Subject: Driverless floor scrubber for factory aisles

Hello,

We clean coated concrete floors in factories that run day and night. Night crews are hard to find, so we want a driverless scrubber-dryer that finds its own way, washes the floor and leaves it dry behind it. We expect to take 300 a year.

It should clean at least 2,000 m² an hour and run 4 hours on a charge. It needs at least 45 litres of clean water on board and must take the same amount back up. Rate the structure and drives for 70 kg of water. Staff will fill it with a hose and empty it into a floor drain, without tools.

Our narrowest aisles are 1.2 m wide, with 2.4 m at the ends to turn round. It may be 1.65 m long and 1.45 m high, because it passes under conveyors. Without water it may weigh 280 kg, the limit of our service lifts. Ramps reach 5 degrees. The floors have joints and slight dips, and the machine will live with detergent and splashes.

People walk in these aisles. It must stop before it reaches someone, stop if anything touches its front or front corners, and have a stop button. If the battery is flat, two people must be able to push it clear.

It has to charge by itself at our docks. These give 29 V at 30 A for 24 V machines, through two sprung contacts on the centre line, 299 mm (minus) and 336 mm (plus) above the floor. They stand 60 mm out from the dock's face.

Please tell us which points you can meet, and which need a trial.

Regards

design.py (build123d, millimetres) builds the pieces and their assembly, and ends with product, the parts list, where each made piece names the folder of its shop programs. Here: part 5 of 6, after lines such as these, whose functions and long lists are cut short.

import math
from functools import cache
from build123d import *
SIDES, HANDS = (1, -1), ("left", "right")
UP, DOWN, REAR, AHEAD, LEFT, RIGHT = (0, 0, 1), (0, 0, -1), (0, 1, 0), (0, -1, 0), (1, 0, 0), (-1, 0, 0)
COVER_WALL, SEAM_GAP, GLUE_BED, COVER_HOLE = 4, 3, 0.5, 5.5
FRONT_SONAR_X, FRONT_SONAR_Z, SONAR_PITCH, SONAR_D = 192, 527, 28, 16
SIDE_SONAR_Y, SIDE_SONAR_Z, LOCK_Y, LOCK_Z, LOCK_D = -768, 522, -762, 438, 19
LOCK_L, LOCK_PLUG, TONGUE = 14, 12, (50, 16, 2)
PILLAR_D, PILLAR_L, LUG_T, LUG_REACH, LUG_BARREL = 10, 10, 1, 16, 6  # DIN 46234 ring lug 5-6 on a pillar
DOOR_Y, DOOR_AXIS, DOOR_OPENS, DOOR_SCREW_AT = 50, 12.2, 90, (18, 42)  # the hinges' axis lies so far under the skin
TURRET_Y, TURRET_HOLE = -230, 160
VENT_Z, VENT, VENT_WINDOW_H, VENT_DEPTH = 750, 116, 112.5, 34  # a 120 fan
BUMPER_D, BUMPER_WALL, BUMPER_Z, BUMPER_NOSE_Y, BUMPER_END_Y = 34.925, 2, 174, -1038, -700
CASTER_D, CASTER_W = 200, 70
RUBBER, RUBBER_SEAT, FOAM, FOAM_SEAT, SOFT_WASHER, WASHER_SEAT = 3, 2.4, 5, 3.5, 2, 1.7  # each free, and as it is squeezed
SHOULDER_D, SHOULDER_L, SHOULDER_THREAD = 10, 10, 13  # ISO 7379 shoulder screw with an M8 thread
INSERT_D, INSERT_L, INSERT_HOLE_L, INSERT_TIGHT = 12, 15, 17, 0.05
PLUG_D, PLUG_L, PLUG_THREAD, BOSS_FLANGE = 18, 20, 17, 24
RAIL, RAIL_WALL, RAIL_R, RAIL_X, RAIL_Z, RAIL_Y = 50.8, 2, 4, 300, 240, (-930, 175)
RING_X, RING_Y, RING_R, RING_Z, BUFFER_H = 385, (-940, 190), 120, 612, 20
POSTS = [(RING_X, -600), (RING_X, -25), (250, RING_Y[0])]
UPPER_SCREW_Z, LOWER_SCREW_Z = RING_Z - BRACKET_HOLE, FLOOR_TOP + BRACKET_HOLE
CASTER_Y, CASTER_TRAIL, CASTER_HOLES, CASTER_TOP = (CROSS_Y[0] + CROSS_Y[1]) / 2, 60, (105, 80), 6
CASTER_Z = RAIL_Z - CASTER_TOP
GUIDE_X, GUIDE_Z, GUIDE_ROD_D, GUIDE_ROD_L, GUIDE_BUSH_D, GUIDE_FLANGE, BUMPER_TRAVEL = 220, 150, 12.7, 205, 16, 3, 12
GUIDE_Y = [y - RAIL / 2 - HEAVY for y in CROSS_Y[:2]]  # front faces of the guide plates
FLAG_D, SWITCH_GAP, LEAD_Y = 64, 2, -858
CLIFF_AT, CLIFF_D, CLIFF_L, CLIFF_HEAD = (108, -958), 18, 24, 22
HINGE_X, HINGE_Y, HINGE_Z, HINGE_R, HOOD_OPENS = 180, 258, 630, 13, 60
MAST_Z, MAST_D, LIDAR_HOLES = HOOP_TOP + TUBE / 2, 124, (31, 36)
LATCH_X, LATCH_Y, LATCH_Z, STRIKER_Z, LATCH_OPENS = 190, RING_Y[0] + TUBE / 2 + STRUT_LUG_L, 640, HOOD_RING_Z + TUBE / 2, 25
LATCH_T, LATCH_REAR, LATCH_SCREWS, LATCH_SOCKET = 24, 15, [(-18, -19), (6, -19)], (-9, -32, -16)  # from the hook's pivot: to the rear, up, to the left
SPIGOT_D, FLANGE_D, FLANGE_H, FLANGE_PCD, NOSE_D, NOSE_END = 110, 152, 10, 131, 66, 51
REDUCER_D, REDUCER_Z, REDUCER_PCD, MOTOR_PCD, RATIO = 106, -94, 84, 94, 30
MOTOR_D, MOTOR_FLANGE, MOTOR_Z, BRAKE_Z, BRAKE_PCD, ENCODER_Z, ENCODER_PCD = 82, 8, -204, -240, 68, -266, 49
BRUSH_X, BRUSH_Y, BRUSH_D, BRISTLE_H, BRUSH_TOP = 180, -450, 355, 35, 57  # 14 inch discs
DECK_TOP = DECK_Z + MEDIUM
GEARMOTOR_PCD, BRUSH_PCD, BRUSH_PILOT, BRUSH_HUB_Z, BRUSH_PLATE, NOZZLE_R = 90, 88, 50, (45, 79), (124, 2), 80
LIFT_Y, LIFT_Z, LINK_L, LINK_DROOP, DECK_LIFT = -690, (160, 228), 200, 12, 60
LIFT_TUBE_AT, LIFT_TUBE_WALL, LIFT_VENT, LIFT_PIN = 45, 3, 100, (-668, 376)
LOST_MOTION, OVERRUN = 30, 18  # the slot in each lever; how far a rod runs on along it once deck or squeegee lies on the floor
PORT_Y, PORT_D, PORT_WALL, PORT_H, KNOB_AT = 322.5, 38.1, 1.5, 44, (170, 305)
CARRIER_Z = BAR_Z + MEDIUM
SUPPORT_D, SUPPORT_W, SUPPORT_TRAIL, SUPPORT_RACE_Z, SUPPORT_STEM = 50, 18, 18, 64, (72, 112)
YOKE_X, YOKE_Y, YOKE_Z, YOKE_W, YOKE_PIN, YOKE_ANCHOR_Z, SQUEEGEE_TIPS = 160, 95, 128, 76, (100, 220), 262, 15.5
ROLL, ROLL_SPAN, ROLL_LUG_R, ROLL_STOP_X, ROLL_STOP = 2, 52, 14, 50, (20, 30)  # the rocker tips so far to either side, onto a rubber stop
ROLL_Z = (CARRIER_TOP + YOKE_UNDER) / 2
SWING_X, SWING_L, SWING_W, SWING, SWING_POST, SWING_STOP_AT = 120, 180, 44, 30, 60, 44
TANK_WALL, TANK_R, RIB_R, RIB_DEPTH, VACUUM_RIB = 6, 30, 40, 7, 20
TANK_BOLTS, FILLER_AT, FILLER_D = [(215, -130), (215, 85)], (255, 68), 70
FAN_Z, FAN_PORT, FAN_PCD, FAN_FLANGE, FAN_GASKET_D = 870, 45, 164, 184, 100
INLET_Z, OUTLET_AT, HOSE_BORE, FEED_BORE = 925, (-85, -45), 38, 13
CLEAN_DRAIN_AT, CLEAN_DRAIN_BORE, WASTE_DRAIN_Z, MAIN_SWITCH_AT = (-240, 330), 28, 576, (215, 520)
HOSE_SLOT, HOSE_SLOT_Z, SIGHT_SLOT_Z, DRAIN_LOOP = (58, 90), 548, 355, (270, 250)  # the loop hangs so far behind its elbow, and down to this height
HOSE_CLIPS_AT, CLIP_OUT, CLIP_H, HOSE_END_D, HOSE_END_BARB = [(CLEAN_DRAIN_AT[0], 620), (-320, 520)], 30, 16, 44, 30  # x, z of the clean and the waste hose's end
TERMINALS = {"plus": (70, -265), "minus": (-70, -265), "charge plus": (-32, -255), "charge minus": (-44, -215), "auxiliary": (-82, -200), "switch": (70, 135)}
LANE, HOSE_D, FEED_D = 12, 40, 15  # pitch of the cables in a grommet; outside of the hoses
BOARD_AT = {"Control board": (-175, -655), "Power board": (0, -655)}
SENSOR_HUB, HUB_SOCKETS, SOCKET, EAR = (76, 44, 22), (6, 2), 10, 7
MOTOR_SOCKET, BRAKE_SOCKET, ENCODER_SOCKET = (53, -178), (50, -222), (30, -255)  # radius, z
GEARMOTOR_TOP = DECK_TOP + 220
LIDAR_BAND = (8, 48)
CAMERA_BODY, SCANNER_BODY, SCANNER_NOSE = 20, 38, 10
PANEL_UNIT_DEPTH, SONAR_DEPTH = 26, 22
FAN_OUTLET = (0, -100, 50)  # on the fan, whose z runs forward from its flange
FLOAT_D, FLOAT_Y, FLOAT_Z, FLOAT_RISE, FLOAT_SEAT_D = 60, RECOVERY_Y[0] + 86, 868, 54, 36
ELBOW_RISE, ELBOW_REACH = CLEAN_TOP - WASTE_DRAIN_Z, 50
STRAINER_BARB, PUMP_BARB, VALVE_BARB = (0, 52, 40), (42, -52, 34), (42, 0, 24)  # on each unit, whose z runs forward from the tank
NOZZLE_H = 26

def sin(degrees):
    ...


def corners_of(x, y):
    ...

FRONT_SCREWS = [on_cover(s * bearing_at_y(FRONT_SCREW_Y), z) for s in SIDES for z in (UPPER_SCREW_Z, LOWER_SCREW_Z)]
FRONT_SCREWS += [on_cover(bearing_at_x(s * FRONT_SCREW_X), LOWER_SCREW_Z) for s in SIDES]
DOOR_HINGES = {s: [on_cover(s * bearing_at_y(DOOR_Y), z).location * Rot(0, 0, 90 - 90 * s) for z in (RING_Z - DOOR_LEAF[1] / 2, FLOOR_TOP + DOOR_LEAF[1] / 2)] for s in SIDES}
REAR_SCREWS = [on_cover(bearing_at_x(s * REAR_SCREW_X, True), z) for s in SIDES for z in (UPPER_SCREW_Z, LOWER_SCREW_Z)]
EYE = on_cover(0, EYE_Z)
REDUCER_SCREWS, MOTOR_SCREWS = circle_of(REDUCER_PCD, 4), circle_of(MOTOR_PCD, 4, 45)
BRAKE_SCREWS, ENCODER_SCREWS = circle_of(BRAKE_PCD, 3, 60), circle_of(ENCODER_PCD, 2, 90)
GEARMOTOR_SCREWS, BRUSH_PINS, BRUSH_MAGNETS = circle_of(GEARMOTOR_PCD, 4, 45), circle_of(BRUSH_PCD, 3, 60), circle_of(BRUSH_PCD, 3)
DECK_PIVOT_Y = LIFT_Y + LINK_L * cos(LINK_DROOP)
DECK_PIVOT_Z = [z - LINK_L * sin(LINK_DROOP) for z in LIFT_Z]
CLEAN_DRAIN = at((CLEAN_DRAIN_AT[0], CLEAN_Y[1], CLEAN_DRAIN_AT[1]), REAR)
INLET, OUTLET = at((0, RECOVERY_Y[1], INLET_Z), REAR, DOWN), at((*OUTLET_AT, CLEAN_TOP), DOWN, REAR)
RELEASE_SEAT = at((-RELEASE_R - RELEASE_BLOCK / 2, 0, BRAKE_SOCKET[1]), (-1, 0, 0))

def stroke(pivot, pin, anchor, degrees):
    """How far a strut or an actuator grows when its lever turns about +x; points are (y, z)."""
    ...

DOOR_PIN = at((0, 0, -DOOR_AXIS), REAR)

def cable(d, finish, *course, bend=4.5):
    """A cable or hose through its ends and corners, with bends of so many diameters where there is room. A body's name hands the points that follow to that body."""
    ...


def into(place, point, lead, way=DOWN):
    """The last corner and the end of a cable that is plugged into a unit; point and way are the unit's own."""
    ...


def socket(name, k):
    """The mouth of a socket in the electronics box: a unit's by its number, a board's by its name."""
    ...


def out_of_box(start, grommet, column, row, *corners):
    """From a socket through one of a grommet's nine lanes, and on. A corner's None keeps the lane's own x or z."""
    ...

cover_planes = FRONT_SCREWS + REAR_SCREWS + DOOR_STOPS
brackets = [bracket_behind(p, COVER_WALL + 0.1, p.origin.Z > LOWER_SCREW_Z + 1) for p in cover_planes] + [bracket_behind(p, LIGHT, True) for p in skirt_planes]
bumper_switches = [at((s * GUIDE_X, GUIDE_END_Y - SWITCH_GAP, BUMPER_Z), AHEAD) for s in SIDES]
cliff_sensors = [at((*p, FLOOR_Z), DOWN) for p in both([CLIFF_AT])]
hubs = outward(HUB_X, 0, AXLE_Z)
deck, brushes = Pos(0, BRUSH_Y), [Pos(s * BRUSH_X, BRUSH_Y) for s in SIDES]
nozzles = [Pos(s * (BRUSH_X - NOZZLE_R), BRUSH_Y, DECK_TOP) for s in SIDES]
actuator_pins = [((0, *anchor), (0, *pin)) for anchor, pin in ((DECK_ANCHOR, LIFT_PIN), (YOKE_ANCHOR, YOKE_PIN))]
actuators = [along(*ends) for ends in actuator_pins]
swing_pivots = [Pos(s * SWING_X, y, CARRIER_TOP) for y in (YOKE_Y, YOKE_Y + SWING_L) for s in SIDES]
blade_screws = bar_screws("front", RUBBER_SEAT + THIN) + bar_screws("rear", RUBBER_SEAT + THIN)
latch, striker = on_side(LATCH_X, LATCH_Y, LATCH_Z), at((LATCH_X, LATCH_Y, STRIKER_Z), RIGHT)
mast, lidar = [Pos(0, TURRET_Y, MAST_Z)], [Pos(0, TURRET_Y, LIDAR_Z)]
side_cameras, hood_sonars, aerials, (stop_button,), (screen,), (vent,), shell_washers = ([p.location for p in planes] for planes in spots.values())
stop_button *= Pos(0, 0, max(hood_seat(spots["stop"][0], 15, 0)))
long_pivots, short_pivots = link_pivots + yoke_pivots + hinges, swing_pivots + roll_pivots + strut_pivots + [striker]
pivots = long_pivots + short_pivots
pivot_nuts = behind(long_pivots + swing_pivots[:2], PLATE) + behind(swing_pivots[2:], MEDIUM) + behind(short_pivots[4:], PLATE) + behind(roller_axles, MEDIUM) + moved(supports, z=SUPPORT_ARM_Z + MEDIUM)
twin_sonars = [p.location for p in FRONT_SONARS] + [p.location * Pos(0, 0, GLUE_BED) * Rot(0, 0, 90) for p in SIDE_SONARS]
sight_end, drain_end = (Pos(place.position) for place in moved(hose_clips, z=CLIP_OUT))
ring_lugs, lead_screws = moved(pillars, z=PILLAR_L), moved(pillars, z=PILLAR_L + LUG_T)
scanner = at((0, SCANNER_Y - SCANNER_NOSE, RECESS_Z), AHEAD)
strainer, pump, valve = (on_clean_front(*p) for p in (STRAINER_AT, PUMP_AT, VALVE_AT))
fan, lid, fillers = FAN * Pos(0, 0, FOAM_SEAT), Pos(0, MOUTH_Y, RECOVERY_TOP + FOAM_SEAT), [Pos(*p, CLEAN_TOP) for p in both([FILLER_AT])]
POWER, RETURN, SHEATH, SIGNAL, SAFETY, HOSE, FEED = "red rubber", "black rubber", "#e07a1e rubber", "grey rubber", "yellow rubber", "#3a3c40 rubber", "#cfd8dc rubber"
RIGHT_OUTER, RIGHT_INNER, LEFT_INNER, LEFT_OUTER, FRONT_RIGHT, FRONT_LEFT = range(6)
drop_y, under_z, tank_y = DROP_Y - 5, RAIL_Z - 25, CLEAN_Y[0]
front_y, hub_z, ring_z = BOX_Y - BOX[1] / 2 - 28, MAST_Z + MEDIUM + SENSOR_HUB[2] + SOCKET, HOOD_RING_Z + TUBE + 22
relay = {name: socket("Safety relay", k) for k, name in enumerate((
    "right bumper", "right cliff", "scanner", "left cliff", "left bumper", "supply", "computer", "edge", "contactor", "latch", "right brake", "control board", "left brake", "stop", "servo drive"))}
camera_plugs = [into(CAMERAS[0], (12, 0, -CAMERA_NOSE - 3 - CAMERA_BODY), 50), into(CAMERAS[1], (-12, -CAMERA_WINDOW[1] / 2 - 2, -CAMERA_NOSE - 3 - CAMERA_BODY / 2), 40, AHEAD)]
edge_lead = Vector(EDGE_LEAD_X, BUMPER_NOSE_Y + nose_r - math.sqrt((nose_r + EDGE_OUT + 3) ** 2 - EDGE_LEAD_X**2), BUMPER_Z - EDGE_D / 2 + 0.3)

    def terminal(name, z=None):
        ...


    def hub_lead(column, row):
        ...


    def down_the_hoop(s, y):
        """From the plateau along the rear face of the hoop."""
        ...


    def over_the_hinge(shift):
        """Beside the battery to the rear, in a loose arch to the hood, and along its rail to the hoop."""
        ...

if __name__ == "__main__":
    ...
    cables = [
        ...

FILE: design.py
        cable(4, SIGNAL, *out_of_box(socket("Computer", 6), FRONT_RIGHT, 1, -1, (None, front_y + 2, None), (-108, front_y, 440), *into(EYE.location, (0, 0, -SONAR_DEPTH), 40))),
        cable(4, SAFETY, *out_of_box(relay["scanner"], FRONT_LEFT, -1, 0, (None, front_y + 6, None), *into(scanner, (70, 0, -SCANNER_NOSE - 3 - SCANNER_BODY), 20))),
        cable(4, SAFETY, *out_of_box(relay["latch"], FRONT_LEFT, 1, 1, (None, front_y, None), *into(latch, LATCH_SOCKET, 30, AHEAD))),
        cable(4, SAFETY, *out_of_box(relay["edge"], FRONT_LEFT, -1, -1, (None, front_y, None), (GUIDE_X - 12, front_y + 10, 400), (GUIDE_X - 4.5, LEAD_Y, 350), (GUIDE_X - 4.5, LEAD_Y, RAIL_Z),
                                     (GUIDE_X - 40, LEAD_Y - 20, GUIDE_Z - 5), "bumper", (GUIDE_X - 50, GUIDE_Y[0] - 30, GUIDE_Z - 5), (edge_lead.X, edge_lead.Y, GUIDE_Z - 5), edge_lead)),
        cable(6, SHEATH, *out_of_box(socket("Computer", 5), LEFT_INNER, -1, 1, *over_the_hinge(0)), *down_the_hoop(1, TURRET_Y + 34)[::-1], *hub_lead(5, 1)[:0:-1]),
        cable(4, SAFETY, *out_of_box(relay["stop"], LEFT_INNER, 1, 1, *over_the_hinge(10)), (330, -150, 1025), *into(stop_button, (0, 0, -44), 36)),
        cable(4, SIGNAL, *hub_lead(2, 0)[:2], (-6, TURRET_Y - 10, hub_z + 30), *into(lidar[0], (0, 0, -10), 30)),
        cable(4, SIGNAL, *hub_lead(3, 1), (40, -150, hub_z + 18), (70, -70, 1120), (70, 40, 1030), *into(screen, (-70, 0, -PANEL_UNIT_DEPTH), 40)),
        cable(4, SIGNAL, *hub_lead(2, 1), (-40, -150, hub_z + 18), (-70, -70, 1120), (-70, 40, 1030), (-70, 130, 820), *into(vent, (0, 0, -VENT_DEPTH), 30)),
    ]
    for k, (hand, s) in enumerate(zip(HANDS, SIDES)):
        inner, outer, front = ((LEFT_INNER, LEFT_OUTER, FRONT_LEFT), (RIGHT_INNER, RIGHT_OUTER, FRONT_RIGHT))[k]
        wheel_leads = ((10, SHEATH, socket("Servo drive", 8 - 2 * k), MOTOR_SOCKET), (4, SAFETY, relay[f"{hand} brake"], BRAKE_SOCKET), (5, SIGNAL, socket("Servo drive", 7 - 2 * k), ENCODER_SOCKET))
        for n, (d, finish, start, (r, z)) in enumerate(wheel_leads):
            cables.append(cable(d, finish, *out_of_box(start, inner, s * (1 - n), -1, (None, drop_y, None), (None, drop_y, under_z), (None, -230, under_z), *into(hubs[k], (r, 0, z), 130 - r, (1, 0, 0)))))
        pole, pin = ("charge minus", "charge plus")[k], (DOOR_HINGES[s][0] * DOOR_PIN).position
        (corner, barrel), charge_x = into(ring_lugs[k], (-LUG_REACH, 0, LUG_BARREL / 2 + 0.2), 26, RIGHT), TERMINALS[pole][0]
        cables += [
            cable(8, SHEATH, *out_of_box(socket("Power board", ("left brush", "right brush")[k]), outer, -s, -1, (None, drop_y - 10, None), (None, drop_y - 10, 470), "deck", *into(brushes[k], (0, 0, GEARMOTOR_TOP + SOCKET), 50, UP))),
            cable(6, (RETURN, POWER)[k], barrel, corner, (corner.X, -950, corner.Z + 8), (charge_x, -880, corner.Z + 8), (charge_x, tank_y - 55, corner.Z + 8), (charge_x, tank_y - 55, 560), *terminal(pole, 560)),
            cable(4, SAFETY, *out_of_box(relay[f"{hand} cliff"], front, -s, 1, (None, front_y - 26, None), (None, front_y - 26, 400), *into(cliff_sensors[k], (0, 0, -CLIFF_L), 40))),
            cable(4, SAFETY, *out_of_box(relay[f"{hand} bumper"], front, 0, -1, (None, front_y, None), (s * GUIDE_X, front_y + 10, 400), (s * GUIDE_X, LEAD_Y, 350), (s * GUIDE_X, LEAD_Y, BUMPER_Z), *into(bumper_switches[k], (0, 0, 45), 0)[1:])),
            cable(4, SIGNAL, *out_of_box(socket("Computer", 4 - 2 * k), front, 0, 0, (None, front_y - 10, None), *into(twin_sonars[k], (-s * SONAR_PITCH / 2, 0, -SONAR_DEPTH), 24))),
            # A door's sonar lead runs down the hinges' axis, and only twists
            cable(4, SIGNAL, *out_of_box(socket("Computer", 3 - 2 * k), front, s, 0, (None, front_y, None), (s * 320, front_y, None), (s * (RING_X + 20), POSTS[0][1] - 60, None), (s * (RING_X + 20), 0, None),
                                         (pin.X, pin.Y, None), f"{hand} door", (pin.X, pin.Y, LOCK_Z), (pin.X - 6 * s, POSTS[0][1], LOCK_Z), *into(twin_sonars[k + 2], (-SONAR_PITCH / 2, 0, -SONAR_DEPTH), 30))),
            cable(4, SIGNAL, *hub_lead((3, 1)[k], 0), (s * 12, -400, 1136), (s * 12, -600, 1095), (s * 12, -750, 1025), *camera_plugs[k]),
            cable(4, SIGNAL, *hub_lead((5, 0)[k], 0), (s * 70, TURRET_Y - 4, hub_z + 22), *down_the_hoop(s, TURRET_Y + 24), *into(side_cameras[k], (0, 0, -PANEL_UNIT_DEPTH), 40)),
            cable(4, SIGNAL, *hub_lead((4, 0)[k], (0, 1)[k]), *down_the_hoop(s, TURRET_Y + 18), (s * RING_X, TURRET_Y + 18, 940), (s * RING_X, TURRET_Y + 18, ring_z + 24), *into(hood_sonars[k], (0, 0, -SONAR_DEPTH), 28)),
            cable(4, SIGNAL, *hub_lead((4, 1)[k], 1), (s * 110, -130, hub_z + 14), (s * 230, -70, 1045), *into(aerials[k], (0, 0, -14), 26)),
        ]

    # Hoses: squeegee to recovery tank, fan to the floor, both drains, and strainer, pump, valve and nozzles
    elbow_end, hose_barb, barb_x = (ELBOW_REACH, 0, ELBOW_RISE), (0, 0, -CLIP_H / 2 - 2 - HOSE_END_BARB), PUMP_BARB[0]
    inlet, cuff_z, run_z = into(INLET, elbow_end, 0)[1], CARRIER_Z + PORT_H + 18, 425
    cables += [
        cable(HOSE_D, HOSE, "squeegee", (0, PORT_Y, cuff_z), "frame", (0, PORT_Y, HOSE_SLOT_Z), (0, inlet.Y, HOSE_SLOT_Z), inlet),
        cable(HOSE_D, HOSE, *into(fan, FAN_OUTLET, 770 - RAIL_Z, AHEAD)),
        # Both drain hoses are unclipped and laid into a floor drain. The clean one is clear, and shows the level while the tank is filled.
        cable(HOSE_D, HOSE, *into(OUTLET, elbow_end, DRAIN_LOOP[0], LEFT)[::-1], (OUTLET_AT[0], OUTLET_AT[1] + ELBOW_REACH + DRAIN_LOOP[0], DRAIN_LOOP[1]), (drain_end.position.X, drain_end.position.Y, DRAIN_LOOP[1]),
              *into(drain_end, hose_barb, 0)[1:], bend=3),
        cable(CLEAN_DRAIN_BORE + 2, FEED, *into(CLEAN_DRAIN, (0, 0, 24), 0)[1:], (sight_end.position.X, sight_end.position.Y, CLEAN_DRAIN_AT[1]), *into(sight_end, hose_barb, 0)[1:]),
        cable(FEED_D, FEED, *into(strainer, STRAINER_BARB, 26, REAR)[::-1], *into(pump, (barb_x - 14, *PUMP_BARB[1:]), 26, AHEAD)),
        cable(FEED_D, FEED, *into(pump, (barb_x + 14, *PUMP_BARB[1:]), 63, AHEAD)[::-1], (50, tank_y - 24, run_z), *into(valve, (-VALVE_BARB[0], *VALVE_BARB[1:]), 123, (-1, 0, 0))),
        cable(FEED_D, FEED, *into(valve, (-13, -42, VALVE_BARB[2]), 45, AHEAD)[::-1], (BRUSH_X - NOZZLE_R, BRUSH_Y, 385), "deck", *into(nozzles[0], (0, 0, NOZZLE_H), 0)[1:]),
        cable(FEED_D, FEED, *into(valve, (13, -42, VALVE_BARB[2]), 103, AHEAD)[::-1], (NOZZLE_R - BRUSH_X, tank_y - 24, 395), (NOZZLE_R - BRUSH_X, BRUSH_Y, 290), "deck", *into(nozzles[1], (0, 0, NOZZLE_H), 0)[1:]),
    ]

    # ================================================================ product
    def made(material, finish, folder=None, **words):
        return {"folder": folder, "material": material, "finish": finish, **words}

    def bought(name, finish, material, grams, *threads, **words):
        return {"bought": name, "finish": finish, "material": material, "grams": grams, **({"threads": [t for group in threads for t in group]} if threads else {}), **words}

    def thread(d, z0, z1, points=((0, 0),), male=False, pitch=None):
        return [{"male": male, "d": d, "pitch": pitch or {3: 0.5, 4: 0.7, 5: 0.8, 6: 1, 8: 1.25}[d], "from": [x, y, z0], "to": [x, y, z1]} for x, y in points]

    def of(name, *numbers):
        """Names of copies; one range or several numbers."""
        return [f"{name}-{n}" for group in numbers for n in (group if isinstance(group, range) else [group])]

    def share(name, count, k):
        """The k-th run of count copies."""
        return of(name, range(k * count + 1, (k + 1) * count + 1))

    def joined(how, a, b):
        """Each of a with its own of b, or with the only one."""
        a, b = ([x] if isinstance(x, str) else x for x in (a, b))
        return [[x, b[k * len(b) // len(a)], how] for k, x in enumerate(a)]

    def put(copies, way, travel=40):
        return {"put": [copies] if isinstance(copies, str) else copies, "from": list(way), "travel": travel}

    def each(name, places, numbers, travel=30, way=1):
        """Copies that go in along their own z."""
        return [put(f"{name}-{n}", places[n - 1].z_axis.direction * way, travel) for n in numbers]

    def nuts_on(*numbers):
        return each("Pivot nut", pivot_nuts, numbers, 12)

    def pivot_screw(n):
        return f"Long pivot screw-{n}" if n <= len(long_pivots) else f"Pivot screw-{n - len(long_pivots)}"

    def pivot_sets(*numbers):
        return [pivot_screw(n) for n in numbers] + of("Pivot nut", *numbers)

    def pivots_in(numbers, travel=30):
        return [put(pivot_screw(n), pivots[n - 1].z_axis.direction, travel) for n in numbers] + nuts_on(*numbers)

    def group(name, first, steps, way, travel):
        return [{"group": name, "steps": [{"put": [first] if isinstance(first, str) else first}, *steps]}, put("@" + name, way, travel)]

    def hinge(name, on, moves, point, axis, **words):
        return {"name": name, "type": "hinge", "on": on, "moves": moves, "at": list(point), "axis": list(axis), **words}

    def slide(name, on, moves, point, axis, travel, **words):
        return {"name": name, "type": "slide", "on": on, "moves": moves, "at": list(point), "axis": list(axis), "range": travel, **words}

    STEEL, STAINLESS, ACETAL, ALUMINIUM = "mild steel S235", "stainless steel 304", "acetal (POM)", "aluminium 6061-T6"
    BLACK, GRAPHITE, WHITE, PALE = "black paint", "#34353a paint", "#e4e4e1 paint", "#c9ced4"
    REDUCER, MOTOR = f"planetary reducer, two stages, {RATIO}:1, 120 Nm, hollow output 25", "brushless servo motor 24 V 400 W, 1.9 Nm at 2000 rpm"
    BRAKE, ENCODER = "spring-applied brake 24 V 11 W, 4 Nm, with a latching hand release", "incremental encoder 5 V, 1024 lines"
    GEARMOTOR, ACTUATOR = "geared DC motor 24 V 400 W, 15:1, 200 rpm, sealed shaft", "linear actuator 24 V 40 W, 1000 N, stroke 65, self-locking, with end switches and feedback"
    CASTER, STRUT, LIDAR = "swivel caster 200 x 70, polyurethane, sealed race, 400 kg", "gas strut 150 N, stroke 200, 485 extended, end-damped, with eyes", "3D lidar, 16 lines, 12 V 9 W"
    LEVEL, LOCK = "float switch 24 V in a push-in seal", "quarter-turn lock 19 with a cranked tongue 50"
    LATCH, DOOR_HINGE = "electric hook latch 24 V 6 W, sprung shut, with a safety switch and a hand release", "concealed weld-on cabinet hinge, 90 degrees"
    SUPPORT = "stainless swivel caster 50 x 18, polyurethane, stem M8 x 40, 50 kg"
    FLOAT, BRUSH = "float shut-off with duct, weld-in spigot 45", "disc brush 14 inch, nylon on polypropylene, with steel drive plate"
    lift_angle = LINK_DROOP + math.degrees(math.asin(DECK_LIFT / LINK_L - sin(LINK_DROOP)))
    deck_stroke = -stroke((LIFT_Y, LIFT_Z[1]), LIFT_PIN, actuator_pins[0][0][1:], lift_angle)
    squeegee_stroke = -stroke((YOKE_Y, YOKE_Z), YOKE_PIN, actuator_pins[1][0][1:], SQUEEGEE_TIPS)

    pieces = {
        **{name: made(STEEL, BLACK) for name in (
            "Rail", "Cross member", "Floor plate", "Caster plate", "Axle hanger", "Link hanger", "Yoke hanger", "Deck anchor", "Squeegee anchor", "Guide plate", "Bumper fork", "Battery stop", "Post", "Ring half",
            "Cover bracket", "Box stand", "Hinge lug", "Strut lug", "Bumper", "Bumper plate", "Bumper lug", "Deck plate", "Deck rim", "Deck lug", "Lower link", "Lift arm", "Lift tube",
            "Lift lever", "Yoke lever", "Yoke lug", "Rocker lug", "Carrier", "Battery strap", "Hoop", "Mast plate", "Hinge arm", "Hood bracket", "Hood lug", "Latch plate", "Bumper stop")},
        **{name: made("structural steel S355", BLACK) for name in ("Yoke", "Rocker", "Swing link")},
        **{name: made(STAINLESS, "stainless steel") for name in (
            "Guide rod", "Seal sleeve", "End washer", "Deck band", "Clevis pin", "Tank bracket", "Squeegee plate", "Front wall", "Rear wall", "Front band", "Rear band", "Suction port", "Support arm",
            "Flap strip", "Centring spring", "Bumper spring")},
        **{name: made("ABS", GRAPHITE) for name in ("Front cover", "Left panel", "Right panel", "Rear cover")},
        **{name: made("PA12", BLACK) for name in ("Left grip", "Right grip", "Camera cradle")},
        **{name: made("rubber NR", "#2b2b2d rubber") for name in ("Deck skirt", "Front blade", "Rear blade")},
        **{name: made("foam", "black rubber") for name in ("Fan gasket", "Lid gasket", "Box gasket", "Strap pad")},  # closed-cell EPDM, with an adhesive back
        "Pivot bush": made(ACETAL, "white plastic"), "Thrust disc": made(ACETAL, "white plastic"), "Guide bush": made("PTFE", "white plastic"), "Switch flag": made(STEEL, "zinc steel"),
        **{name: made("aluminium 5052-H32", BLACK) for name in ("Electronics box", "Box lid")},  # coated, so that they radiate their heat
        **{name: made(ALUMINIUM, "aluminium") for name in ("Axle housing", "Brush hub", "Lidar post")},
        **{name: made("FR4", "green") for name in BOARD_AT},
        "Hood": made("ABS", WHITE), "Hatch": made("ABS", WHITE), "Plinth": made("ABS", WHITE), "Bezel": made("ABS", "black plastic"), "Side skirt": made(STEEL, GRAPHITE), "Flap": made("rubber NR", "#46484c rubber"),
        "Charging contact": made("copper", "copper"), "Axle": made("steel C45", "zinc steel"), "Wheel": made("ductile iron", PALE + " paint"), "Tyre": made("rubber NR", PALE + " rubber"),
        "Hub cap": made(ACETAL, "#5a6470 plastic"), "Deck roller": made(ACETAL, PALE + " plastic", "roller"), "Tip roller": made(ACETAL, "#e8562a plastic", "roller"),
        "Clean tank": made("HDPE", "#4f7fb5 plastic"), "Recovery tank": made("HDPE", "#8d9298 plastic"), "Tank lid": made("acrylic", "clear"),

        # Each screw in metal that has no jam nut carries a locking patch, which no join names
        **{name: {"bought": size} for name, size in {
            "Bearing inner ring": "BEARING 6205", "Bearing outer ring": "BEARING 6205", "Reducer screw": "ISO4762 M6x30", "Motor screw": "ISO4762 M5x16", "Brake screw": "ISO4762 M4x45",
            "Encoder screw": "ISO4762 M3x8", "Flange screw": "ISO4762 M8x20", "Caster screw": "ISO4762 M10x16", "Magnet": "MAGNET 20x5", "Cap ring": "ORING 66x2", "Standoff": "STANDOFF M3x10",
            "Board screw": "ISO4762 M3x6", "Unit screw": "ISO7380 M4x8", "Box screw": "ISO7380 M6x10", "Small clinch nut": "CLINCH M4", "Large clinch nut": "CLINCH M6", "Sensor screw": "TAPPING 2.9x9.5",
            "Contact screw": "ISO7380 M5x10", "Terminal screw": "ISO7380 M5x16", "Tongue screw": "ISO7380 M4x6", "Post screw": "ISO4762 M5x16", "Hood buffer": "FOOT 20x20",
            "Latch screw": "ISO4762 M5x30", "Hood screw": "ISO7380 M6x12"}.items()},
        **{name: {"bought": size, "material": "stainless steel", "finish": "stainless steel"} for name, size in {
            "Guide screw": "ISO4762 M8x20", "Thin nut": "ISO4035 M12x1", "Hub screw": "ISO7380 M8x20", "Band screw": "ISO7380 M4x10", "Gearmotor screw": "ISO7380 M8x16", "Pivot nut": "ISO4032 M8",
            "Pin clip": "DIN6799 8", "Blade screw": "ISO7380 M4x10", "Strap screw": "ISO7380 M6x10", "Tank screw": "ISO7380 M6x16", "Clip nut": "ISO4032 M5", "Shell screw": "ISO7380 M4x10"}.items()},
        **{name: {"bought": size, "material": "stainless steel", "finish": "blackened steel"} for name, size in {
            "Cover screw": "ISO7380 M4x10", "Flap screw": "ISO7380 M4x10", "Skirt screw": "ISO7380 M4x6"}.items()},
        "Grooved pin": bought("grooved pin ISO 8745 8 x 20", "stainless steel", "stainless steel", 8),
        "Spring post": bought("spring anchor M6 x 6, grooved, 19 high", "stainless steel", "stainless steel", 9, thread(6, 0, -6, male=True)),
        "Knob nut": bought("weld nut DIN 929 M8", "stainless steel", "stainless steel", 6, thread(8, 0, 6.5)),
        "Pivot screw": bought("shoulder screw ISO 7379 10 x 10, M8", "stainless steel", "stainless steel", 20, thread(8, 0, -SHOULDER_THREAD, male=True)),
        "Long pivot screw": bought("shoulder screw ISO 7379 10 x 12, M8", "stainless steel", "stainless steel", 21, thread(8, 0, -SHOULDER_THREAD, male=True)),
        "Roller axle": bought("shoulder screw ISO 7379 10 x 20, M8", "stainless steel", "stainless steel", 26, thread(8, 0, -SHOULDER_THREAD, male=True)),
        "Wheel key": bought("parallel key DIN 6885 A 8 x 7 x 40", "steel", "steel", 17), "Shaft key": bought("parallel key DIN 6885 A 6 x 6 x 28", "steel", "steel", 8),
        "Shaft seal": bought("shaft seal DIN 3760 32 x 45 x 7", "black rubber", "rubber NBR", 10), "Bumper plug": bought("ribbed tube end plug 35", "#b9bcc0 plastic", "LDPE", 8),
        "Bumper switch": bought("inductive safety switch M12, 24 V, 4 mm", "brass", "brass", 30, thread(12, 0, 40, male=True, pitch=1)),
        "Contact edge": bought("safety contact edge 28 x 8, 24 V 10 mA, with 8k2 end resistor", "black rubber", "rubber EPDM", 230),
        "Cliff sensor": bought("optical safety distance switch M18, 24 V 1 W, set to 330 mm", "black plastic", "PBT", 20, thread(CLIFF_D, -2, -CLIFF_L, male=True, pitch=1)),
        "Cliff nut": bought("sensor nut M18 x 1", "black plastic", "PBT", 2, thread(CLIFF_D, 0, 4, pitch=1)),
        "Reducer case": bought(REDUCER, "aluminium", "steel", 2300, thread(6, -FLANGE_H, -FLANGE_H - 14, REDUCER_SCREWS), thread(5, REDUCER_Z, REDUCER_Z + 12, MOTOR_SCREWS)),
        "Reducer output": bought(REDUCER, "steel", "steel", 1200), "Sun gear": bought(REDUCER, "steel", "steel", 25),
        "Motor stator": bought(MOTOR, BLACK, "aluminium", 2100, thread(4, MOTOR_Z, MOTOR_Z + 12, BRAKE_SCREWS)), "Motor rotor": bought(MOTOR, "steel", "steel", 950),
        "Brake body": bought(BRAKE, "zinc steel", "steel", 850, thread(3, BRAKE_Z, BRAKE_Z + 8, ENCODER_SCREWS)), "Brake disc": bought(BRAKE, "steel", "steel", 70),
        "Brake release": bought(BRAKE, "zinc steel", "steel", 15, [{"male": False, "d": 6, "pitch": 1, "from": RELEASE_SEAT.position, "to": (RELEASE_SEAT * Pos(0, 0, -10)).position}]),
        "Release handle": bought("lever handle with ball knob 20, stainless stem 8 x 175, M6", "stainless steel", "stainless steel", 70, thread(6, 0, -9, male=True)),
        "Encoder body": bought(ENCODER, "black plastic", "PBT", 60), "Encoder disc": bought(ENCODER, "black plastic", "acetal", 8),
        "Caster top": bought(CASTER, "zinc steel", "steel", 850), "Caster fork": bought(CASTER, "zinc steel", "steel", 1500), "Caster wheel": bought(CASTER, PALE + " rubber", "polyurethane", 1900),
        "Brush gearmotor": bought(GEARMOTOR, BLACK, "steel", 6200, thread(8, DECK_TOP, DECK_TOP + 18, GEARMOTOR_SCREWS)),
        "Brush shaft": bought(GEARMOTOR, "steel", "steel", 750, thread(8, BRUSH_HUB_Z[0] + 0.5, BRUSH_HUB_Z[0] + 18)),
        "Brush": bought(BRUSH, "#26282c plastic", "PP", 1750), "Brush plate": bought(BRUSH, "zinc steel", "steel", 150),
        "Nozzle": bought("hose barb 13, M12 x 1", "stainless steel", "stainless steel", 22, thread(12, 0, -12, male=True, pitch=1)),
        "Actuator": bought(ACTUATOR, "#9a9da2 paint", "aluminium", 950), "Actuator rod": bought(ACTUATOR, "chrome", "steel", 180),
        "Support stem": bought(SUPPORT, "stainless steel", "stainless steel", 45, thread(8, *SUPPORT_STEM, male=True)), "Support fork": bought(SUPPORT, "stainless steel", "stainless steel", 65),
        "Support wheel": bought(SUPPORT, PALE + " rubber", "polyurethane", 40), "Rocker stop": bought("rubber buffer 20 x 30, stud M6", "black rubber", "rubber EPDM", 16, thread(6, 0, -6, male=True)),
        "Hose cuff": bought("hose cuff 38", "grey rubber", "rubber EPDM", 40),
        "Squeegee knob": bought("star knob 50 with stainless stud M8 x 16", "black plastic", "PA6", 41, thread(8, 0, -16, male=True)),
        "Lid knob": bought("star knob 36 with stainless stud M6 x 20", "black plastic", "PA6", 20, thread(6, 0, -20, male=True)),
        "Battery": bought("LiFePO4 battery 24 V 230 Ah with protection (BMS), thermistors, fused auxiliary outlet and switched charge port", "#2f5d8c plastic", "ABS", 39000),
        "Tank insert": bought("heat-set brass insert M6, 12.4 x 15, knurled and barbed", "brass", "brass", 11, thread(6, 0, -INSERT_L)),
        "Gasket boss": bought("spin-weld plug 18, flanged, round a blind brass thread M6", "black plastic", "HDPE", 11, thread(6, FOAM_SEAT, FOAM_SEAT - PLUG_THREAD)),
        "Strainer": bought("water strainer, 50 mesh, spin-weld spigot 25", "#d8dadc plastic", "HDPE", 110),
        "Pump": bought("diaphragm pump 24 V 30 W, 3 L/min", "black plastic", "PP", 750), "Water valve": bought("solenoid valve 24 V 6 W, normally closed, two outlets", "#e0e0dc plastic", "PA6", 220),
        "Drain barb": bought("spin-weld hose barb 28", "black plastic", "HDPE", 12),
        "Level switch": bought(LEVEL, "white plastic", "PP", 20), "Level seal": bought(LEVEL, "black rubber", "rubber NBR", 3),
        "Filler neck": bought("spin-weld filler neck 70", "black plastic", "HDPE", 22, thread(FILLER_D, 4, 14, male=True, pitch=3)),
        "Filler cap": bought("vented tank cap 70", "#2a6fd0 plastic", "PP", 35, thread(FILLER_D, 4, 14, pitch=3)),
        "Inlet elbow": bought("spin-weld hose elbow 38, long threaded spigot", "black plastic", "HDPE", 60, thread(FAN_PORT, -TANK_WALL - 2, -TANK_WALL - 22, male=True, pitch=3)),
        "Outlet elbow": bought("spin-weld hose elbow 38", "black plastic", "HDPE", 50),
        "Debris basket": bought("strainer basket 84, screw-on 45", "stainless steel", "stainless steel", 240, thread(FAN_PORT, -2, -24, pitch=3)),
        "Float cage": bought(FLOAT, "#e0e0dc plastic", "HDPE", 140), "Float": bought(FLOAT, "#e8c22a plastic", "PP", 18),
        "Fan": bought("three-stage bypass suction fan 24 V 500 W, 16 kPa, with thermal cut-out", "zinc steel", "steel", 2700),
        "Grommet": bought("rubber grommet 52 x 44", "black rubber", "rubber EPDM", 10), "Lead grommet": bought("rubber grommet 20 x 14", "black rubber", "rubber EPDM", 3),
        "Cable entry": bought("round cable entry plate 52 with nine membranes, IP65", "black rubber", "rubber EPDM", 16),
        "Terminal pillar": bought("brass spacer 10 x 5.3 x 10", "brass", "brass", 5), "Ring lug": bought("crimp ring lug DIN 46234 5-6", "zinc steel", "copper", 2),
        "Computer": bought("fanless navigation computer 12 V 45 W with inertial sensor, CAN and Ethernet", "#3a3d42 paint", "aluminium", 1700),
        "Servo drive": bought("two-channel servo drive 24 V, 2 x 25 A (50 A peak), CANopen, safe torque off, direction and speed", "#28508c paint", "aluminium", 700),
        "Converter": bought("DC converter 24 V to 12 V 120 W with a fused 24 V outlet", "aluminium", "aluminium", 300),
        "Safety relay": bought("configurable safety relay 24 V 4 W, eight two-channel inputs, muting, contacts 8 A", "#e8c22a plastic", "PA6", 320),
        "Contactor": bought("DC contactor 150 A, coil 24 V 4 W, with mirror contact and precharge", "black plastic", "PBT", 420),
        "Fuse holder": bought("fuse holder with 125 A fuse", "#b02a20 plastic", "PBT", 110), "Sensor hub": bought("sensor hub 12 V 6 W with Ethernet, USB and radio", "#3a3d42 paint", "aluminium", 140),
        "Light strip": bought("flexible LED strip 24 V 12 W, blue, cast in polyurethane 24 x 7", "#6fd8ff plastic", "polyurethane", 190),
        "Scanner": bought("safety laser scanner 12 V 5 W with two switching outputs", "#4a4c5c plastic", "PC", 480), "Depth camera": bought("depth camera 5 V 2 W, USB", "black plastic", "PC", 90),
        "Side camera": bought("side-looking depth camera 5 V 2 W", "black plastic", "PC", 70), "Twin sonar": bought("twin ultrasonic sensor 12 V 0.3 W", "#4c4d53 plastic", "ABS", 25),
        "Hood sonar": bought("ultrasonic sensor 12 V 0.3 W", "#9a9a9c plastic", "ABS", 15), "Docking eye": bought("infrared docking receiver 12 V 0.2 W", "#1c1d20 plastic", "PC", 15),
        "Lock": bought(LOCK, "chrome", "zinc", 21, thread(LOCK_D - 0.2, -2, -LOCK_L, male=True, pitch=1)), "Lock tongue": bought(LOCK, "zinc steel", "steel", 15),
        "Lock plug": bought(LOCK, "chrome", "zinc", 13, thread(4, -LOCK_L - 0.1 - TONGUE[2], 5 - LOCK_L)),
        "Main switch": bought("key switch 19, 24 V 2 A", "chrome", "zinc", 45, thread(LOCK_D - 0.2, -2, -24, male=True, pitch=1)),
        "Lock gasket": bought("rubber washer 19 x 24 x 2", "black rubber", "rubber EPDM", 0.4), "Cover washer": bought("sealing washer 4 x 12 x 2, steel-backed", "black rubber", "rubber EPDM", 0.7),
        "Lock nut": bought("panel nut for a 19 barrel", "zinc steel", "steel", 5, thread(LOCK_D - 0.2, 0, 4, pitch=1)),
        "Shell washer": bought("body washer 4.3 x 16 x 1", "stainless steel", "stainless steel", 1.5),
        "Hose clip": bought("spring clip 44 with stud M5", "black plastic", "PA6", 12, thread(5, -2, -11, male=True)),
        "Drain hose end": bought("drain hose end 38 with pinch neck and sealed screw cap", "#55585e plastic", "PP", 55), "Sight hose end": bought("hose end 28 with vented screw cap", "#2a6fd0 plastic", "PP", 55),
        "Door hinge": bought(DOOR_HINGE, BLACK, "steel", 85), "Door leaf": bought(DOOR_HINGE, "zinc steel", "steel", 40, thread(4, -COVER_WALL - 0.2, -COVER_WALL - 5.2, [(-ahead, 0) for ahead in DOOR_SCREW_AT])),
        "Door pad": bought("rubber buffer 10 x 3, stud M4", "black rubber", "rubber EPDM", 1, thread(4, 0, -4, male=True)),
        "Latch": bought(LATCH, "black plastic", "steel", 160), "Latch hook": bought(LATCH, "zinc steel", "steel", 28),
        "Vent fan": bought("exhaust fan 120, 12 V 9 W, 200 m3/h, in a louvred housing", "#d8dadc plastic", "ABS", 230),
        "Strut tube": bought(STRUT, BLACK, "steel", 170), "Strut rod": bought(STRUT, "chrome", "steel", 115),
        "Aerial": bought("stub aerial, Wi-Fi and 4G, adhesive foot", "white plastic", "ABS", 20),
        "Stop button": bought("emergency stop button 22, two break contacts 24 V 3 A", "#d8281e plastic", "PA6", 55, thread(22, -2, -16, male=True, pitch=1.5)),
        "Stop nut": bought("panel nut M22 x 1.5", "black plastic", "PA6", 3, thread(22, 0, 5, pitch=1.5)),
        "Screen": bought("touch screen 10.1 inch, 12 V 8 W", "black plastic", "glass", 750),
        "Lidar": bought(LIDAR, "#e2e4e6 paint", "aluminium", 760, thread(5, 1.5, LIDAR_BAND[0] + 2, corners_of(*LIDAR_HOLES))), "Lidar window": bought(LIDAR, "#14608c plastic", "PC", 55),
    }
    for name, piece in pieces.items():
        if "folder" in piece:
            piece["folder"] = piece["folder"] or name.lower().replace(" ", "_")

    flank_brackets = of("Cover bracket", len(brackets) + 1, len(brackets) + 2)
    bodies = {
        "frame": ["Rail-1"],
        "bumper": ["Bumper-1", "Contact edge-1", "Bumper plate-1", *of("Bumper lug", 1, 2), *of("Bumper plug", 1, 2), *of("Guide rod", 1, 2), *of("Switch flag", 1, 2), *of("Guide screw", range(1, 5))],
        "caster fork": ["Caster fork-1"], "caster wheel": ["Caster wheel-1"],
        "lift arms": [*of("Lift arm", 1, 2), "Lift tube-1", *of("Lift lever", 1, 2), *of("Pivot bush", 3, 4, 7, 8)], "deck pin": ["Clevis pin-2", "Pin clip-2"], "yoke pin": ["Clevis pin-4", "Pin clip-4"],
        "deck": ["Deck plate-1", *(c for name in ("Deck rim", "Deck skirt", "Deck band", "Deck lug", "Brush gearmotor", "Nozzle", "Roller axle") for c in of(name, 1, 2)),
                 *of("Band screw", range(1, 11)), *of("Gearmotor screw", range(1, 9)), *pivot_sets(5, 6, 7, 8), *of("Pivot nut", 24, 25), *of("Thin nut", 3, 4)],
        "deck actuator": ["Actuator-1"], "deck rod": ["Actuator rod-1"], "squeegee actuator": ["Actuator-2"], "squeegee rod": ["Actuator rod-2"],
        "yoke": ["Yoke-1", *of("Yoke lever", 1, 2), *of("Yoke lug", 1, 2), *of("Pivot bush", 17, 18), *pivot_sets(9, 10)],
        "rocker": ["Rocker-1", *(c for name in ("Rocker lug", "Rocker stop", "Thrust disc", "Spring post", "Centring spring") for c in of(name, 1, 2)), *of("Grooved pin", 7, 8), *pivot_sets(13, 14, 17, 18)],
        "squeegee": [*(name + "-1" for name in ("Carrier", "Squeegee plate", "Front wall", "Rear wall", "Front blade", "Rear blade", "Front band", "Rear band", "Suction port", "Hose cuff")),
                     *(c for name in ("Squeegee knob", "Knob nut", "Support arm", "Support stem") for c in of(name, 1, 2)),
                     *of("Blade screw", range(1, len(blade_screws) + 1)), *of("Roller axle", 3, 4), *pivot_sets(15, 16), *of("Pivot nut", range(26, 30))],
        "hood": [*(name + "-1" for name in ("Hood", "Hatch", "Camera cradle", "Hoop", "Mast plate", "Plinth", "Lidar", "Lidar window", "Sensor hub", "Stop button", "Stop nut", "Screen", "Vent fan")),
                 *(c for name in ("Hinge arm", "Depth camera", "Side camera", "Hood sonar", "Aerial", "Shell washer", "Shell screw") for c in of(name, 1, 2)), *of("Ring half", 3, 4), *of("Strut lug", 3, 4, 5), *flank_brackets,
                 *(c for name in ("Hood lug", "Hood bracket", "Hood screw", "Lidar post", "Post screw") for c in of(name, range(1, 5))), *of("Large clinch nut", range(9, 13)),
                 *of("Sensor screw", range(3, 7)), *of("Unit screw", 13, 14), *of("Pivot bush", 11, 12), *pivot_sets(21, 22, 23)],
        "latch hook": ["Latch hook-1"],
        "float": ["Float-1"],
    }
    joints = [
        hinge("caster swivel", "frame", "caster fork", (0, CASTER_Y, CASTER_Z), UP), hinge("caster wheel", "caster fork", "caster wheel", (0, CASTER_Y + CASTER_TRAIL, CASTER_D / 2), LEFT),
        hinge("deck actuator pin", "frame", "deck actuator", actuator_pins[0][0], LEFT),
        slide("deck lift", "deck actuator", "deck rod", actuator_pins[0][1], AHEAD, [-OVERRUN, deck_stroke], after={"deck float.slide": 0}),
        hinge("lift arms", "frame", "lift arms", (0, LIFT_Y, LIFT_Z[1]), LEFT), hinge("deck pivot", "lift arms", "deck", (0, DECK_PIVOT_Y, DECK_PIVOT_Z[1]), LEFT),
        hinge("squeegee actuator pin", "frame", "squeegee actuator", actuator_pins[1][0], LEFT),
        slide("squeegee lift", "squeegee actuator", "squeegee rod", actuator_pins[1][1], -actuators[1].z_axis.direction, [-OVERRUN, squeegee_stroke], after={"squeegee float.slide": 0}),
        hinge("yoke", "frame", "yoke", (0, YOKE_Y, YOKE_Z), LEFT),
        # The floor pushes deck and squeegee up, and each rod's pin then slides back in its slot.
        *({"name": name + " float", "type": "turn-slide", "on": lever, "moves": pin, "at": ends[1], "axis": REAR, "about": LEFT, "range": {"slide": [0, LOST_MOTION]}, "holds_by": "load"}
          for name, lever, pin, ends in zip(("deck", "squeegee"), ("lift arms", "yoke"), ("deck pin", "yoke pin"), actuator_pins)),
        hinge("squeegee roll", "yoke", "rocker", (0, YOKE_Y, ROLL_Z), REAR, range=[-ROLL, ROLL], holds_by="load"),
        hinge("squeegee swing", "rocker", "left swing link", swing_pivots[0].position, UP, range=[-SWING, SWING]), hinge("right swing link", "rocker", "right swing link", swing_pivots[1].position, UP),
        hinge("carrier pivot", "left swing link", "squeegee", swing_pivots[2].position, UP),
        slide("bumper", "frame", "bumper", (GUIDE_X, GUIDE_Y[0], GUIDE_Z), REAR, [0, BUMPER_TRAVEL]),
        # The gas struts hold the hood up, and end its swing at their full length.
        hinge("hood", "frame", "hood", (0, HINGE_Y, HINGE_Z), RIGHT, range=[0, HOOD_OPENS], after={"hood latch": LATCH_OPENS}, holds_by=["Strut tube-1", "Strut rod-1"]),
        # The latch is opened from the screen or, without power, by hand through the left door.
        hinge("hood latch", "frame", "latch hook", (latch * Pos(0, 0, -SHOULDER_L / 2)).position, RIGHT, range=[0, LATCH_OPENS], holds_by=["Latch-1", "Latch hook-1"]),
        slide("float", "frame", "float", (0, FLOAT_Y, FLOAT_Z), UP, [0, FLOAT_RISE], holds_by="load"),
    ]
    loops = [{"between": ["deck rod", "deck pin"], "at": actuator_pins[0][1], "axis": LEFT}, {"between": ["squeegee rod", "yoke pin"], "at": actuator_pins[1][1], "axis": LEFT},
             {"between": ["right swing link", "squeegee"], "at": swing_pivots[3].position, "axis": UP}]
    drives = [{"joint": name + " lift", "by": [f"Actuator-{n}", f"Actuator rod-{n}"], "rated": 1000, "peak": 1200, "speed": 12} for n, name in ((1, "deck"), (2, "squeegee"))]
    couples, springs = [], []
    upper_brackets = [n for n, p in enumerate(cover_planes, 1) if p.origin.Z > LOWER_SCREW_Z + 1]
    lower_brackets = [n for n in range(1, len(cover_planes) + 1) if n not in upper_brackets]
    skirt_brackets = range(len(cover_planes) + 1, len(brackets) + 1)
    fixed_screws = len(FRONT_SCREWS + REAR_SCREWS)
    door_screws = [range(fixed_screws + 4 * k + 1, fixed_screws + 4 * k + 5) for k in (0, 1)]

    joins = [
        # MIG welds on the frame, the bumper, the deck, the lift arms, the yoke, the rocker and the hood's frame; TIG stitches on the squeegee bar
        *(j for rail in of("Rail", 1, 2) for j in joined("weld", [*of("Cross member", range(1, 6)), "Floor plate-1"], rail)),
        *joined("weld", of("Cross member", range(1, 6)), "Floor plate-1"), *joined("weld", of("Cross member", 1, 2), "Caster plate-1"), *joined("weld", of("Axle hanger", 1, 2), of("Rail", 1, 2)),
        *joined("weld", of("Link hanger", 1, 2), of("Rail", 1, 2)), *joined("weld", of("Bumper fork", 1, 2), of("Rail", 1, 2)),
        *joined("weld", of("Bumper stop", 1, 2), of("Rail", 1, 2)), *joined("weld", of("Bumper stop", 1, 2), "Cross member-1"),
        *joined("weld", of("Door hinge", 1, 3), of("Ring half", 1, 2)), *joined("weld", of("Door hinge", 2, 4), "Floor plate-1"), ["Latch plate-1", "Ring half-1", "weld"], ["Strut lug-5", "Ring half-3", "weld"],
        *joined("weld", of("Yoke hanger", 1, 2), "Cross member-5"), *joined("weld", of("Squeegee anchor", 1, 2), "Cross member-4"), *joined("weld", of("Guide plate", range(1, 5)), of("Cross member", 1, 2)),
        *joined("weld", [*of("Deck anchor", 1, 2), *of("Box stand", 1, 2), *of("Battery stop", 1, 2), *of("Post", range(1, 7)), *of("Cover bracket", *lower_brackets, skirt_brackets)], "Floor plate-1"),
        *joined("weld", of("Post", range(1, 7)), of("Ring half", 1, 2)), *joined("weld", of("Ring half", 1, 3), of("Ring half", 2, 4)),
        *([f"Cover bracket-{n}", f"Ring half-{1 + (brackets[n - 1].position.X < 0)}", "weld"] for n in upper_brackets),
        *joined("weld", of("Hinge lug", 1, 2), of("Ring half", 1, 2)), *joined("weld", of("Strut lug", 1, 2), of("Ring half", 1, 2)),
        *joined("weld", ["Bumper-1", *of("Bumper lug", 1, 2)], "Bumper plate-1"), *joined("weld", [*of("Deck rim", 1, 2), *of("Deck lug", 1, 2)], "Deck plate-1"),
        *joined("weld", [*of("Lift arm", 1, 2), *of("Lift lever", 1, 2)], "Lift tube-1"), *joined("weld", [*of("Yoke lever", 1, 2), *of("Yoke lug", 1, 2)], "Yoke-1"), *joined("weld", of("Rocker lug", 1, 2), "Rocker-1"),
        *joined("weld", ["Front wall-1", "Rear wall-1", "Suction port-1", *of("Knob nut", 1, 2), *of("Support arm", 1, 2)], "Squeegee plate-1"),
        *joined("weld", [*of("Ring half", 3, 4), *of("Strut lug", 3, 4), "Mast plate-1"], "Hoop-1"), *joined("weld", of("Hinge arm", 1, 2), of("Ring half", 3, 4)),
        *joined("weld", of("Hood lug", range(1, 5)), of("Ring half", 3, 4)), *joined("weld", flank_brackets, of("Ring half", 3, 4)),
        # Spin and hot-air welds on the tanks
        *joined("weld", ["Strainer-1", "Drain barb-1", *of("Filler neck", 1, 2)], "Clean tank-1"),
        *joined("weld", ["Inlet elbow-1", "Outlet elbow-1", "Float cage-1", *of("Gasket boss", range(1, 8))], "Recovery tank-1"),
        *joined("press", of("Tank insert", range(1, 13)), "Clean tank-1"), *joined("press", of("Tank insert", 13, 14), "Recovery tank-1"),  # pressed in hot
        *joined("snap", of("Hose clip", 1, 2), ["Sight hose end-1", "Drain hose end-1"]),
        *joined("press", of("Level seal", 1, 2), ["Clean tank-1", "Recovery tank-1"]), ["Hose cuff-1", "Suction port-1", "press"],
        *joined("glue", ["Fan gasket-1", "Lid gasket-1", "Box gasket-1", *of("Strap pad", 1, 2)], ["Fan-1", "Tank lid-1", "Box lid-1", *of("Battery strap", 1, 2)]),
        *joined("press", of("Guide bush", range(1, 5)), of("Guide plate", range(1, 5))), *joined("press", of("Bumper plug", 1, 2), "Bumper-1"),
        *joined("press", of("Pivot bush", range(1, 19)), [*of("Lower link", 1, 2), *of("Lift arm", 1, 2)] * 2 + of("Yoke hanger", 1, 2) + of("Hinge arm", 1, 2) + of("Swing link", 1, 2, 1, 2) + of("Yoke lug", 1, 2)),
        *joined("press", of("Bearing inner ring", range(1, 5)), of("Axle", 1, 2)), *joined("press", of("Bearing outer ring", 2, 4), of("Axle housing", 1, 2)),
        *joined("press", of("Shaft seal", 1, 2), of("Axle housing", 1, 2)), *joined("press", of("Cap ring", 1, 2), of("Hub cap", 1, 2)), *joined("press", of("Cap ring", 1, 2), of("Wheel", 1, 2)),
        *joined("overmould", of("Tyre", 1, 2), of("Wheel", 1, 2)),
        # Sun gear and encoder disc are clamped on the motor's shaft by their own hubs, and the brake disc slides on a keyed hub
        *(j for name in ("Sun gear", "Brake disc", "Encoder disc") for j in joined("press", of(name, 1, 2), of("Motor rotor", 1, 2))),
        *joined("press", of("Grooved pin", range(1, 7)), of("Brush hub", 1, 2)), *joined("press", of("Grooved pin", 7, 8), "Rocker-1"),
        *joined("glue", of("Magnet", range(1, 7)), of("Brush hub", 1, 2)), *joined("magnet", of("Magnet", range(1, 7)), of("Brush plate", 1, 2)),
        *joined("press", [*of("Standoff", range(1, 13)), *of("Small clinch nut", range(1, 17))], "Electronics box-1"),
        *joined("press", of("Large clinch nut", range(1, 13)), of("Battery strap", 1, 2, 1, 2) + of("Box stand", 1, 2, 2, 1) + of("Hood bracket", range(1, 5))),
        *joined("snap", of("Cable entry", range(1, 7)), "Electronics box-1"), *joined("snap", [*of("Grommet", 1, 2, 3), *of("Lead grommet", 1, 2)], "Floor plate-1"),
        # Polyurethane adhesive bonds and seals what sits in the covers
        *joined("glue", ["Light strip-1", "Bezel-1", "Docking eye-1", *of("Twin sonar", 1, 2)], "Front cover-1"), *joined("glue", of("Hood buffer", 1, 2), of("Ring half", 1, 2)),
        *joined("glue", ["Left grip-1", "Twin sonar-3"], "Left panel-1"), *joined("glue", ["Right grip-1", "Twin sonar-4"], "Right panel-1"),
        *joined("glue", ["Hatch-1", "Plinth-1", "Screen-1", "Vent fan-1", *of("Hood bracket", range(1, 5)), *of("Side camera", 1, 2), *of("Hood sonar", 1, 2), *of("Aerial", 1, 2)], "Hood-1"),
        ["Camera cradle-1", "Hatch-1", "glue"], ["Contact edge-1", "Bumper-1", "glue"],
    ]

    wheel_units, wheels_on, brush_units, straps, sides_on = [], [], [], [], []
